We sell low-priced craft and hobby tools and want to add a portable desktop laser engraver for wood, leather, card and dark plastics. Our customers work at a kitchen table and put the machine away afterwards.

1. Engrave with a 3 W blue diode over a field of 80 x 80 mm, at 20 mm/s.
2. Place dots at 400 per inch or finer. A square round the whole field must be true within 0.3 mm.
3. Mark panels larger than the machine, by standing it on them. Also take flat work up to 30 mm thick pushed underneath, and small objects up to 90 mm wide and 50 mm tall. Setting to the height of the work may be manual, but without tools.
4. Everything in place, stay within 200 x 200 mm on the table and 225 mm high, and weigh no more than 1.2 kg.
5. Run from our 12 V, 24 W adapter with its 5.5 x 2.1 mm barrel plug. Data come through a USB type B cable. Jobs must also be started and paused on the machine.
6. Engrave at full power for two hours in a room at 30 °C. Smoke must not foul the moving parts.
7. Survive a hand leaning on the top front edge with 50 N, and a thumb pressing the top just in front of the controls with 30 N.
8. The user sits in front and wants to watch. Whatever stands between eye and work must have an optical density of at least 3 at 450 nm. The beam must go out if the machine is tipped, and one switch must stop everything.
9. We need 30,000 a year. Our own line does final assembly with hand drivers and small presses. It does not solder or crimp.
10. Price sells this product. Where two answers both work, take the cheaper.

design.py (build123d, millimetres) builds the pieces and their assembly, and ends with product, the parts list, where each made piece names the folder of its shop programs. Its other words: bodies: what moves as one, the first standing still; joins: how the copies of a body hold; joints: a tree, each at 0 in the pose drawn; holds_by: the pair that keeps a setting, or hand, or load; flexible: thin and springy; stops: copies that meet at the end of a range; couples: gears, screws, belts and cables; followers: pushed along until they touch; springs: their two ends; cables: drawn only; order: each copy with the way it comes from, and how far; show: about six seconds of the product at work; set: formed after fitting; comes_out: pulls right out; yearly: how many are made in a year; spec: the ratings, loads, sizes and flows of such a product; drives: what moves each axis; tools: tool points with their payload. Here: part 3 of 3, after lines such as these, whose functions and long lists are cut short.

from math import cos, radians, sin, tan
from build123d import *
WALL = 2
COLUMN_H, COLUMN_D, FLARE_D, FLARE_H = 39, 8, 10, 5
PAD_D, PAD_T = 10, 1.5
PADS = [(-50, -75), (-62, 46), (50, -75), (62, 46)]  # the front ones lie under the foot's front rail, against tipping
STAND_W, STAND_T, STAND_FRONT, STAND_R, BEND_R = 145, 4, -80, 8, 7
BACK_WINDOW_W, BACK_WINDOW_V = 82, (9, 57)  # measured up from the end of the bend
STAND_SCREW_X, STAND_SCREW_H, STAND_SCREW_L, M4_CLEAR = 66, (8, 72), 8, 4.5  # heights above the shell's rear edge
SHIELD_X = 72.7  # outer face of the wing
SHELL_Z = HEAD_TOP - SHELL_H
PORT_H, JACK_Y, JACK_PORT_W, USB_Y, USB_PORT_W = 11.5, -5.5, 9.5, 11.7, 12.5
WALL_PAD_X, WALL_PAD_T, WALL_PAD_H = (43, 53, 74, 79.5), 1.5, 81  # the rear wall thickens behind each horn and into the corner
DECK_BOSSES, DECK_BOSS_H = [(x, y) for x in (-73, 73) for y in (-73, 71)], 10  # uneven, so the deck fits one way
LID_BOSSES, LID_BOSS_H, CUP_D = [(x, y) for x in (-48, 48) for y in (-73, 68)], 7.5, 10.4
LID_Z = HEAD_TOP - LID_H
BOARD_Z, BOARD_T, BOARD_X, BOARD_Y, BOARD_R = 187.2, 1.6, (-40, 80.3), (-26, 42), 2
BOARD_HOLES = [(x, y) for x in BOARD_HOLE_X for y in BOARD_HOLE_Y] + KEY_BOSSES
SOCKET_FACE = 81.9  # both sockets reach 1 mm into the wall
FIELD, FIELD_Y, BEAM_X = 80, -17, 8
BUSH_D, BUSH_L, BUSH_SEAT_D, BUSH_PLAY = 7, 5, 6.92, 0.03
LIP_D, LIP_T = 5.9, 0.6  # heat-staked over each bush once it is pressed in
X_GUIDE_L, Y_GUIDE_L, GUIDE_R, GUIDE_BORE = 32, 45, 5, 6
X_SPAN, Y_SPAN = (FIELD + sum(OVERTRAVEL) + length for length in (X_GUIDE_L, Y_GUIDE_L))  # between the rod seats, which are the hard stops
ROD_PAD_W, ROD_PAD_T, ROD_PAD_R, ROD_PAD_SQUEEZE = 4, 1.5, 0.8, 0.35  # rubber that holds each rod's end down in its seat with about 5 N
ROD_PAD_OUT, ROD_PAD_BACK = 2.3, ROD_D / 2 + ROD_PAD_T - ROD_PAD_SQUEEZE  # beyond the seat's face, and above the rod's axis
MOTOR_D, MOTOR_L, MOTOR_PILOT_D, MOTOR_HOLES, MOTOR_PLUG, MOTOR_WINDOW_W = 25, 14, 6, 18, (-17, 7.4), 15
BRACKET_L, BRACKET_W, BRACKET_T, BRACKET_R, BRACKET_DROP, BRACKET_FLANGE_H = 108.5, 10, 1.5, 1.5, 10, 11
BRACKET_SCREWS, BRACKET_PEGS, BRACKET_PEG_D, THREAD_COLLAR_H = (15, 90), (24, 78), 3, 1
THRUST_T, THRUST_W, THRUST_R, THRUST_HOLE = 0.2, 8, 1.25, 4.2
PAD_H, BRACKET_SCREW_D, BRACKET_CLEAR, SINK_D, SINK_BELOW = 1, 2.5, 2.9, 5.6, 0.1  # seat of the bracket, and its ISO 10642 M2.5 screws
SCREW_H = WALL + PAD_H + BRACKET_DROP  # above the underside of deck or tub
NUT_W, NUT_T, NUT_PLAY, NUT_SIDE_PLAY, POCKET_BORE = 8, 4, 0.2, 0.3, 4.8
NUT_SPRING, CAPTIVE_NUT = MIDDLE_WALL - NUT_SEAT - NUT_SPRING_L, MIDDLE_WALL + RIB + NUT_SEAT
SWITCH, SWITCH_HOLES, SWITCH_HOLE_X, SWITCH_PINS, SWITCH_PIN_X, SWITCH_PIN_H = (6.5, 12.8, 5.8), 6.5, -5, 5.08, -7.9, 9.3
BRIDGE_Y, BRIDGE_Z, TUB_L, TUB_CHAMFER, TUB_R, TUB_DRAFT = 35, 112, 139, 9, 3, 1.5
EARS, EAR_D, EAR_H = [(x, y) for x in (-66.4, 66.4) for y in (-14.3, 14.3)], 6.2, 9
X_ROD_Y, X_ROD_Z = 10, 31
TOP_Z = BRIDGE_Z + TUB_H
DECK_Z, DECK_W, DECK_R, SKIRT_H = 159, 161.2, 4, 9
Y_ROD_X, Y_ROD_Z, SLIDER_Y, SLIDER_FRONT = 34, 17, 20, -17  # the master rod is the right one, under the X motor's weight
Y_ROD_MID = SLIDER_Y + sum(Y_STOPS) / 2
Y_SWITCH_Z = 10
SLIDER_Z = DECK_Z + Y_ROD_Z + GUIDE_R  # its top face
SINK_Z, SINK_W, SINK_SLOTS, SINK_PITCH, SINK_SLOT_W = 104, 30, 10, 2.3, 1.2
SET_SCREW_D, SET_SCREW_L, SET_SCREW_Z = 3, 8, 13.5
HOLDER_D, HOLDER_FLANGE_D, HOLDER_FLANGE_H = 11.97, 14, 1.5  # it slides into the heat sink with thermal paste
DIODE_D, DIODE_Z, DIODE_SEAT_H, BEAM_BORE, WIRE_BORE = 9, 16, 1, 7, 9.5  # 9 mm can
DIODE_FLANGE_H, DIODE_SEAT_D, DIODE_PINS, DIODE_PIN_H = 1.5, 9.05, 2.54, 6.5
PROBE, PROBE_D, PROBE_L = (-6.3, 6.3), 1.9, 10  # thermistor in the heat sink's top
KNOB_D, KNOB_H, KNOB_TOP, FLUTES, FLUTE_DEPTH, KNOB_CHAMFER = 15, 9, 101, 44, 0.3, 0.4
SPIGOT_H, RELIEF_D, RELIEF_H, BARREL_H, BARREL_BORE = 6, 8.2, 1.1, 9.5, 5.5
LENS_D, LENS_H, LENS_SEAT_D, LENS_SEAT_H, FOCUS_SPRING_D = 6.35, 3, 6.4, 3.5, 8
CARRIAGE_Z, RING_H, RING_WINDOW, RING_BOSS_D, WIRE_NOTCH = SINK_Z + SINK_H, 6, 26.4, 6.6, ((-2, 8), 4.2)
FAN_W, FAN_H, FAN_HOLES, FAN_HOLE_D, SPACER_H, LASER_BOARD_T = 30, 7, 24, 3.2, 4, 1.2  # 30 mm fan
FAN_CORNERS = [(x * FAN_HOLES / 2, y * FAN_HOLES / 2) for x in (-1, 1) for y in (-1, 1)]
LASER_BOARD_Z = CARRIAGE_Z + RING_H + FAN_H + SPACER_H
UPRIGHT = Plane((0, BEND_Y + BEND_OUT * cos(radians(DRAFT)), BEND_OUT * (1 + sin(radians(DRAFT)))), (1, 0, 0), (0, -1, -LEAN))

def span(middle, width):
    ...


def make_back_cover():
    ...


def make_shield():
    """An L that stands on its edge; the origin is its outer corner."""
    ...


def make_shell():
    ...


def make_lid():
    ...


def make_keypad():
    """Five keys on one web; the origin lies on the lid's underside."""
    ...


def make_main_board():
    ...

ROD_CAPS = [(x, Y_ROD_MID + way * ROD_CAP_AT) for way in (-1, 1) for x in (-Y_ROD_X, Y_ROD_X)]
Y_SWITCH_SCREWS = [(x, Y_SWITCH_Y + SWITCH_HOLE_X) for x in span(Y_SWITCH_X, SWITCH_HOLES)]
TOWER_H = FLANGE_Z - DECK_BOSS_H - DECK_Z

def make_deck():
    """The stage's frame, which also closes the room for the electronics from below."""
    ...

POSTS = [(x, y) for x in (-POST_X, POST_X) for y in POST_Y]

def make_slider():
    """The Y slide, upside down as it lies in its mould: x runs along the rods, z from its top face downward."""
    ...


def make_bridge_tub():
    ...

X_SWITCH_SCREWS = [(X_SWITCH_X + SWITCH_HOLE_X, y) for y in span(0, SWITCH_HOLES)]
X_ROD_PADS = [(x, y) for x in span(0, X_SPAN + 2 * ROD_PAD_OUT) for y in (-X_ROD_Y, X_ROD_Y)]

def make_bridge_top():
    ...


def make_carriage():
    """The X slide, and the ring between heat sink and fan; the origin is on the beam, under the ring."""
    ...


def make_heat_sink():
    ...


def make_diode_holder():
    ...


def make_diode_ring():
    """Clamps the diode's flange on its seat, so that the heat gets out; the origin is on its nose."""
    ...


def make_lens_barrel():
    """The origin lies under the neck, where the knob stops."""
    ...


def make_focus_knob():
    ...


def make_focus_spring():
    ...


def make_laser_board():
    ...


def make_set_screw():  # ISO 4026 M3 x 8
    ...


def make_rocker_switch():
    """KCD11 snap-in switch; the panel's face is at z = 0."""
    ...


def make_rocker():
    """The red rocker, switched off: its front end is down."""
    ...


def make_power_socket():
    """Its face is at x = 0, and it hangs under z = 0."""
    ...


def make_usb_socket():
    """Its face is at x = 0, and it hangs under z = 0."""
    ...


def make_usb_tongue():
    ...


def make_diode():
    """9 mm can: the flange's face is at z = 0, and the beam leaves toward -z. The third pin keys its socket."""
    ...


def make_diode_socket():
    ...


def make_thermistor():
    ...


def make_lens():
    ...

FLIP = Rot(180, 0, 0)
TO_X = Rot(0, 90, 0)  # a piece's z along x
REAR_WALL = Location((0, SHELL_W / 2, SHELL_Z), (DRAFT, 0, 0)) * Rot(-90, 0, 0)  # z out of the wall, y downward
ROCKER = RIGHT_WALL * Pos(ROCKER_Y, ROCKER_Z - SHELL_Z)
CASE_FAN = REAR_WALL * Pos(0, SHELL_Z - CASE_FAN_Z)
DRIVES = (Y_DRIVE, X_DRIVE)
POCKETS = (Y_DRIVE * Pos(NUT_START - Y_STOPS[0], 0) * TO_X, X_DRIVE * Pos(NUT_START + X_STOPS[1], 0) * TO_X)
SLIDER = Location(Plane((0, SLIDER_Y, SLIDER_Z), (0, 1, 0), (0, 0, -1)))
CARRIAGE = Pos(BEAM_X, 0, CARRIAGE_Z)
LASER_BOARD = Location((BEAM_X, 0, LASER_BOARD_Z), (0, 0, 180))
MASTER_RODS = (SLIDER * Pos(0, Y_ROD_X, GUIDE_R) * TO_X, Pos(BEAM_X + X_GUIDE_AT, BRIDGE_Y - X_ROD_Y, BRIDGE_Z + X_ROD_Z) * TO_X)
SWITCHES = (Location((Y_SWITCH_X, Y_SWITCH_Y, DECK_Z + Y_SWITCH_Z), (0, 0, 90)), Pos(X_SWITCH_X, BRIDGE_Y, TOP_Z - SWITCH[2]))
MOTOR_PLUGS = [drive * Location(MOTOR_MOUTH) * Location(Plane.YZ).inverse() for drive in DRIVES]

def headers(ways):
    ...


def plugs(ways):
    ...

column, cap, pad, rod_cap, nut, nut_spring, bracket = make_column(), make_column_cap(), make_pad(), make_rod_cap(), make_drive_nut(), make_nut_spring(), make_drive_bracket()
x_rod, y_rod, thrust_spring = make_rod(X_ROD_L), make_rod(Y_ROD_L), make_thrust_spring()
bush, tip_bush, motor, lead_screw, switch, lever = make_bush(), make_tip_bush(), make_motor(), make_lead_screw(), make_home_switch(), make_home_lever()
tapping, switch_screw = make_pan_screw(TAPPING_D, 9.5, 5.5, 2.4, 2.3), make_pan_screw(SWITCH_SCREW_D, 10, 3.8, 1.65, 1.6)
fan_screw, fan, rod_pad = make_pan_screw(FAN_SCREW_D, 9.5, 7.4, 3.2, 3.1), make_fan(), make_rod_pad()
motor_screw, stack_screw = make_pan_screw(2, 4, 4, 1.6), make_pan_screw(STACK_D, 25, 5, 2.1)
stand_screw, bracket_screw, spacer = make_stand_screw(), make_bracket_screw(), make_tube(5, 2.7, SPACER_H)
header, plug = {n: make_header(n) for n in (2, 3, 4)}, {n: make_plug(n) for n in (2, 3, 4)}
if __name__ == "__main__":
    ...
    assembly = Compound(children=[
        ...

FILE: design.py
        *[Pos(x, y, COLUMN_H - PAD_T) * pad for x, y in PADS],  # Pad
        Pos(0, 0, COLUMN_H) * Location(UPRIGHT) * Pos(0, sum(BACK_WINDOW_V) / 2, STAND_T) * make_back_cover(),  # Back cover-1
        Pos(SHIELD_X, STAND_FRONT, COLUMN_H + STAND_T) * make_shield(),  # Shield-1
        Pos(0, 0, SHELL_Z) * make_shell(),  # Shell-1
        *[REAR_WALL * Pos(x, -h, WALL_PAD_T) * stand_screw for x in (-STAND_SCREW_X, STAND_SCREW_X) for h in STAND_SCREW_H],  # Stand screw
        Pos(0, 0, LID_Z) * make_lid(),  # Lid-1
        *[Pos(x, y, LID_Z - LID_BOSS_H - WALL) * FLIP * tapping for x, y in LID_BOSSES],  # Lid screw
        Pos(0, 0, LID_Z) * make_keypad(),  # Keypad-1
        Pos(0, 0, BOARD_Z) * make_main_board(),  # Main board-1
        *[Pos(x, y, BOARD_Z) * FLIP * tapping for x, y in BOARD_HOLES],  # Board screw
        Pos(SOCKET_FACE, JACK_Y, BOARD_Z) * make_power_socket(),  # Power socket-1
        Pos(SOCKET_FACE, USB_Y, BOARD_Z) * make_usb_socket(),  # USB socket-1
        Pos(SOCKET_FACE, USB_Y, BOARD_Z) * make_usb_tongue(),  # USB tongue-1
        ROCKER * make_rocker_switch(),  # Power switch-1
        ROCKER * make_rocker(),  # Rocker-1
        CASE_FAN * Pos(0, 0, -WALL - FAN_H) * fan,  # Case fan-1
        *[CASE_FAN * Pos(x, y) * fan_screw for x, y in FAN_CORNERS],  # Fan screw
        Pos(0, 0, DECK_Z) * make_deck(),  # Deck-1
        *[Pos(x, y, DECK_Z + TOWER_H - WALL) * FLIP * tapping for x, y in DECK_BOSSES],  # Deck screw
        *[drive * bracket for drive in DRIVES],  # Drive bracket
        *[drive * Pos(u, 0, SINK_BELOW - SCREW_H) * FLIP * bracket_screw for drive in DRIVES for u in BRACKET_SCREWS],  # Bracket screw
        *[drive * motor for drive in DRIVES],  # Stepper motor
        *[drive * lead_screw for drive in DRIVES],  # Lead screw
        *[drive * Pos(BRACKET_T, y) * TO_X * motor_screw for drive in DRIVES for y in span(0, MOTOR_HOLES)],  # Motor screw
        *[drive * Pos(BRACKET_L - BRACKET_T, 0) * thrust_spring for drive in DRIVES],  # Thrust spring
        *[drive * Pos(BRACKET_L - BRACKET_T - THRUST_T, 0) * TO_X * tip_bush for drive in DRIVES],  # Tip bush
        *[pocket * Pos(0, 0, u) * nut for pocket in POCKETS for u in (NUT_SPRING - NUT_T, CAPTIVE_NUT)],  # Drive nut
        *[pocket * Pos(0, 0, NUT_SPRING) * nut_spring for pocket in POCKETS],  # Nut spring
        *[Pos(x, Y_ROD_MID, DECK_Z + Y_ROD_Z) * Rot(90, 0, 0) * y_rod for x in (-Y_ROD_X, Y_ROD_X)],  # Long guide rod
        *[Pos(0, y, BRIDGE_Z + X_ROD_Z) * TO_X * x_rod for y in span(BRIDGE_Y, 2 * X_ROD_Y)],  # Guide rod
        *[place * Pos(0, 0, z) * bush for place, length in zip(MASTER_RODS, (Y_GUIDE_L, X_GUIDE_L)) for z in (LIP_T - length / 2, length / 2 - LIP_T - BUSH_L)],  # Guide bush
        *[Location((x, y, DECK_Z + Y_ROD_Z + ROD_PAD_BACK), (0, 0, 90 if y < 0 else -90)) * rod_cap for x, y in ROD_CAPS],  # Rod cap
        *[Pos(x, y, DECK_Z + Y_ROD_Z + ROD_PAD_BACK - ROD_PAD_T) * rod_pad for y in span(Y_ROD_MID, Y_SPAN + 2 * ROD_PAD_OUT) for x in (-Y_ROD_X, Y_ROD_X)],  # Rod pad
        *[Pos(x, BRIDGE_Y + y, BRIDGE_Z + X_ROD_Z + ROD_PAD_BACK - ROD_PAD_T) * rod_pad for x, y in X_ROD_PADS],  # Rod pad
        *[Pos(x, y, DECK_Z + Y_ROD_Z + ROD_PAD_BACK + WALL) * tapping for x, y in ROD_CAPS],  # Cap screw
        *[place * switch for place in SWITCHES],  # Home switch
        *[place * lever for place in SWITCHES],  # Switch lever
        *[Pos(x, y, DECK_Z + Y_SWITCH_Z + SWITCH[2]) * switch_screw for x, y in Y_SWITCH_SCREWS],  # Switch screw
        *[Pos(x, BRIDGE_Y + y, TOP_Z - SWITCH[2]) * FLIP * switch_screw for x, y in X_SWITCH_SCREWS],  # Switch screw
        SLIDER * make_slider(),  # Slider-1
        *[Pos(x, BRIDGE_Y + y, SLIDER_Z) * tapping for x, y in POSTS],  # Post screw
        Pos(0, BRIDGE_Y, TOP_Z) * make_bridge_top(),  # Bridge top-1
        Pos(0, BRIDGE_Y, BRIDGE_Z) * make_bridge_tub(),  # Bridge tub-1
        *[Pos(x, BRIDGE_Y + y, TOP_Z + WALL) * tapping for x, y in EARS],  # Bridge screw
        CARRIAGE * make_carriage(),  # Carriage-1
        Pos(BEAM_X, 0, SINK_Z) * make_heat_sink(),  # Heat sink-1
        Pos(BEAM_X, 0, SINK_Z) * make_diode_holder(),  # Diode holder-1
        Pos(BEAM_X, HOLDER_D / 2 + SET_SCREW_L, SINK_Z + SET_SCREW_Z) * Rot(-90, 0, 0) * make_set_screw(),  # Set screw-1
        Pos(BEAM_X, 0, SINK_Z + DIODE_Z) * make_diode(),  # Laser diode-1
        Pos(BEAM_X, 0, SINK_Z + DIODE_Z + DIODE_FLANGE_H) * make_diode_ring(),  # Diode ring-1
        Pos(BEAM_X, 0, SINK_Z + DIODE_Z + DIODE_FLANGE_H) * make_diode_socket(),  # Diode socket-1
        Pos(BEAM_X + PROBE[0], PROBE[1], CARRIAGE_Z - PROBE_L) * make_thermistor(),  # Thermistor-1
        Pos(BEAM_X, 0, KNOB_TOP + BARREL_H) * make_focus_spring(),  # Focus spring-1
        Pos(BEAM_X, 0, KNOB_TOP) * make_lens_barrel(),  # Lens barrel-1
        Pos(BEAM_X, 0, KNOB_TOP + BARREL_H - LENS_SEAT_H) * make_lens(),  # Lens-1
        Pos(BEAM_X, 0, KNOB_TOP - KNOB_H) * make_focus_knob(),  # Focus knob-1
        CARRIAGE * Pos(0, 0, RING_H) * fan,  # Laser fan-1
        *[CARRIAGE * Pos(x, y, RING_H + FAN_H) * spacer for x, y in FAN_CORNERS],  # Spacer
        LASER_BOARD * make_laser_board(),  # Laser board-1
        *[Pos(BEAM_X + x, y, LASER_BOARD_Z + LASER_BOARD_T) * stack_screw for x, y in FAN_CORNERS],  # Laser screw
        *[place * header[2] for place in headers(2)],  # Header 2-way
        *[place * header[3] for place in headers(3)],  # Header 3-way
        *[place * header[4] for place in headers(4)],  # Header 4-way
        *[place * plug[2] for place in plugs(2)],  # Plug 2-way
        *[place * plug[3] for place in plugs(3)],  # Plug 3-way
        *[place * plug[4] for place in plugs(4) + MOTOR_PLUGS],  # Plug 4-way
    ])
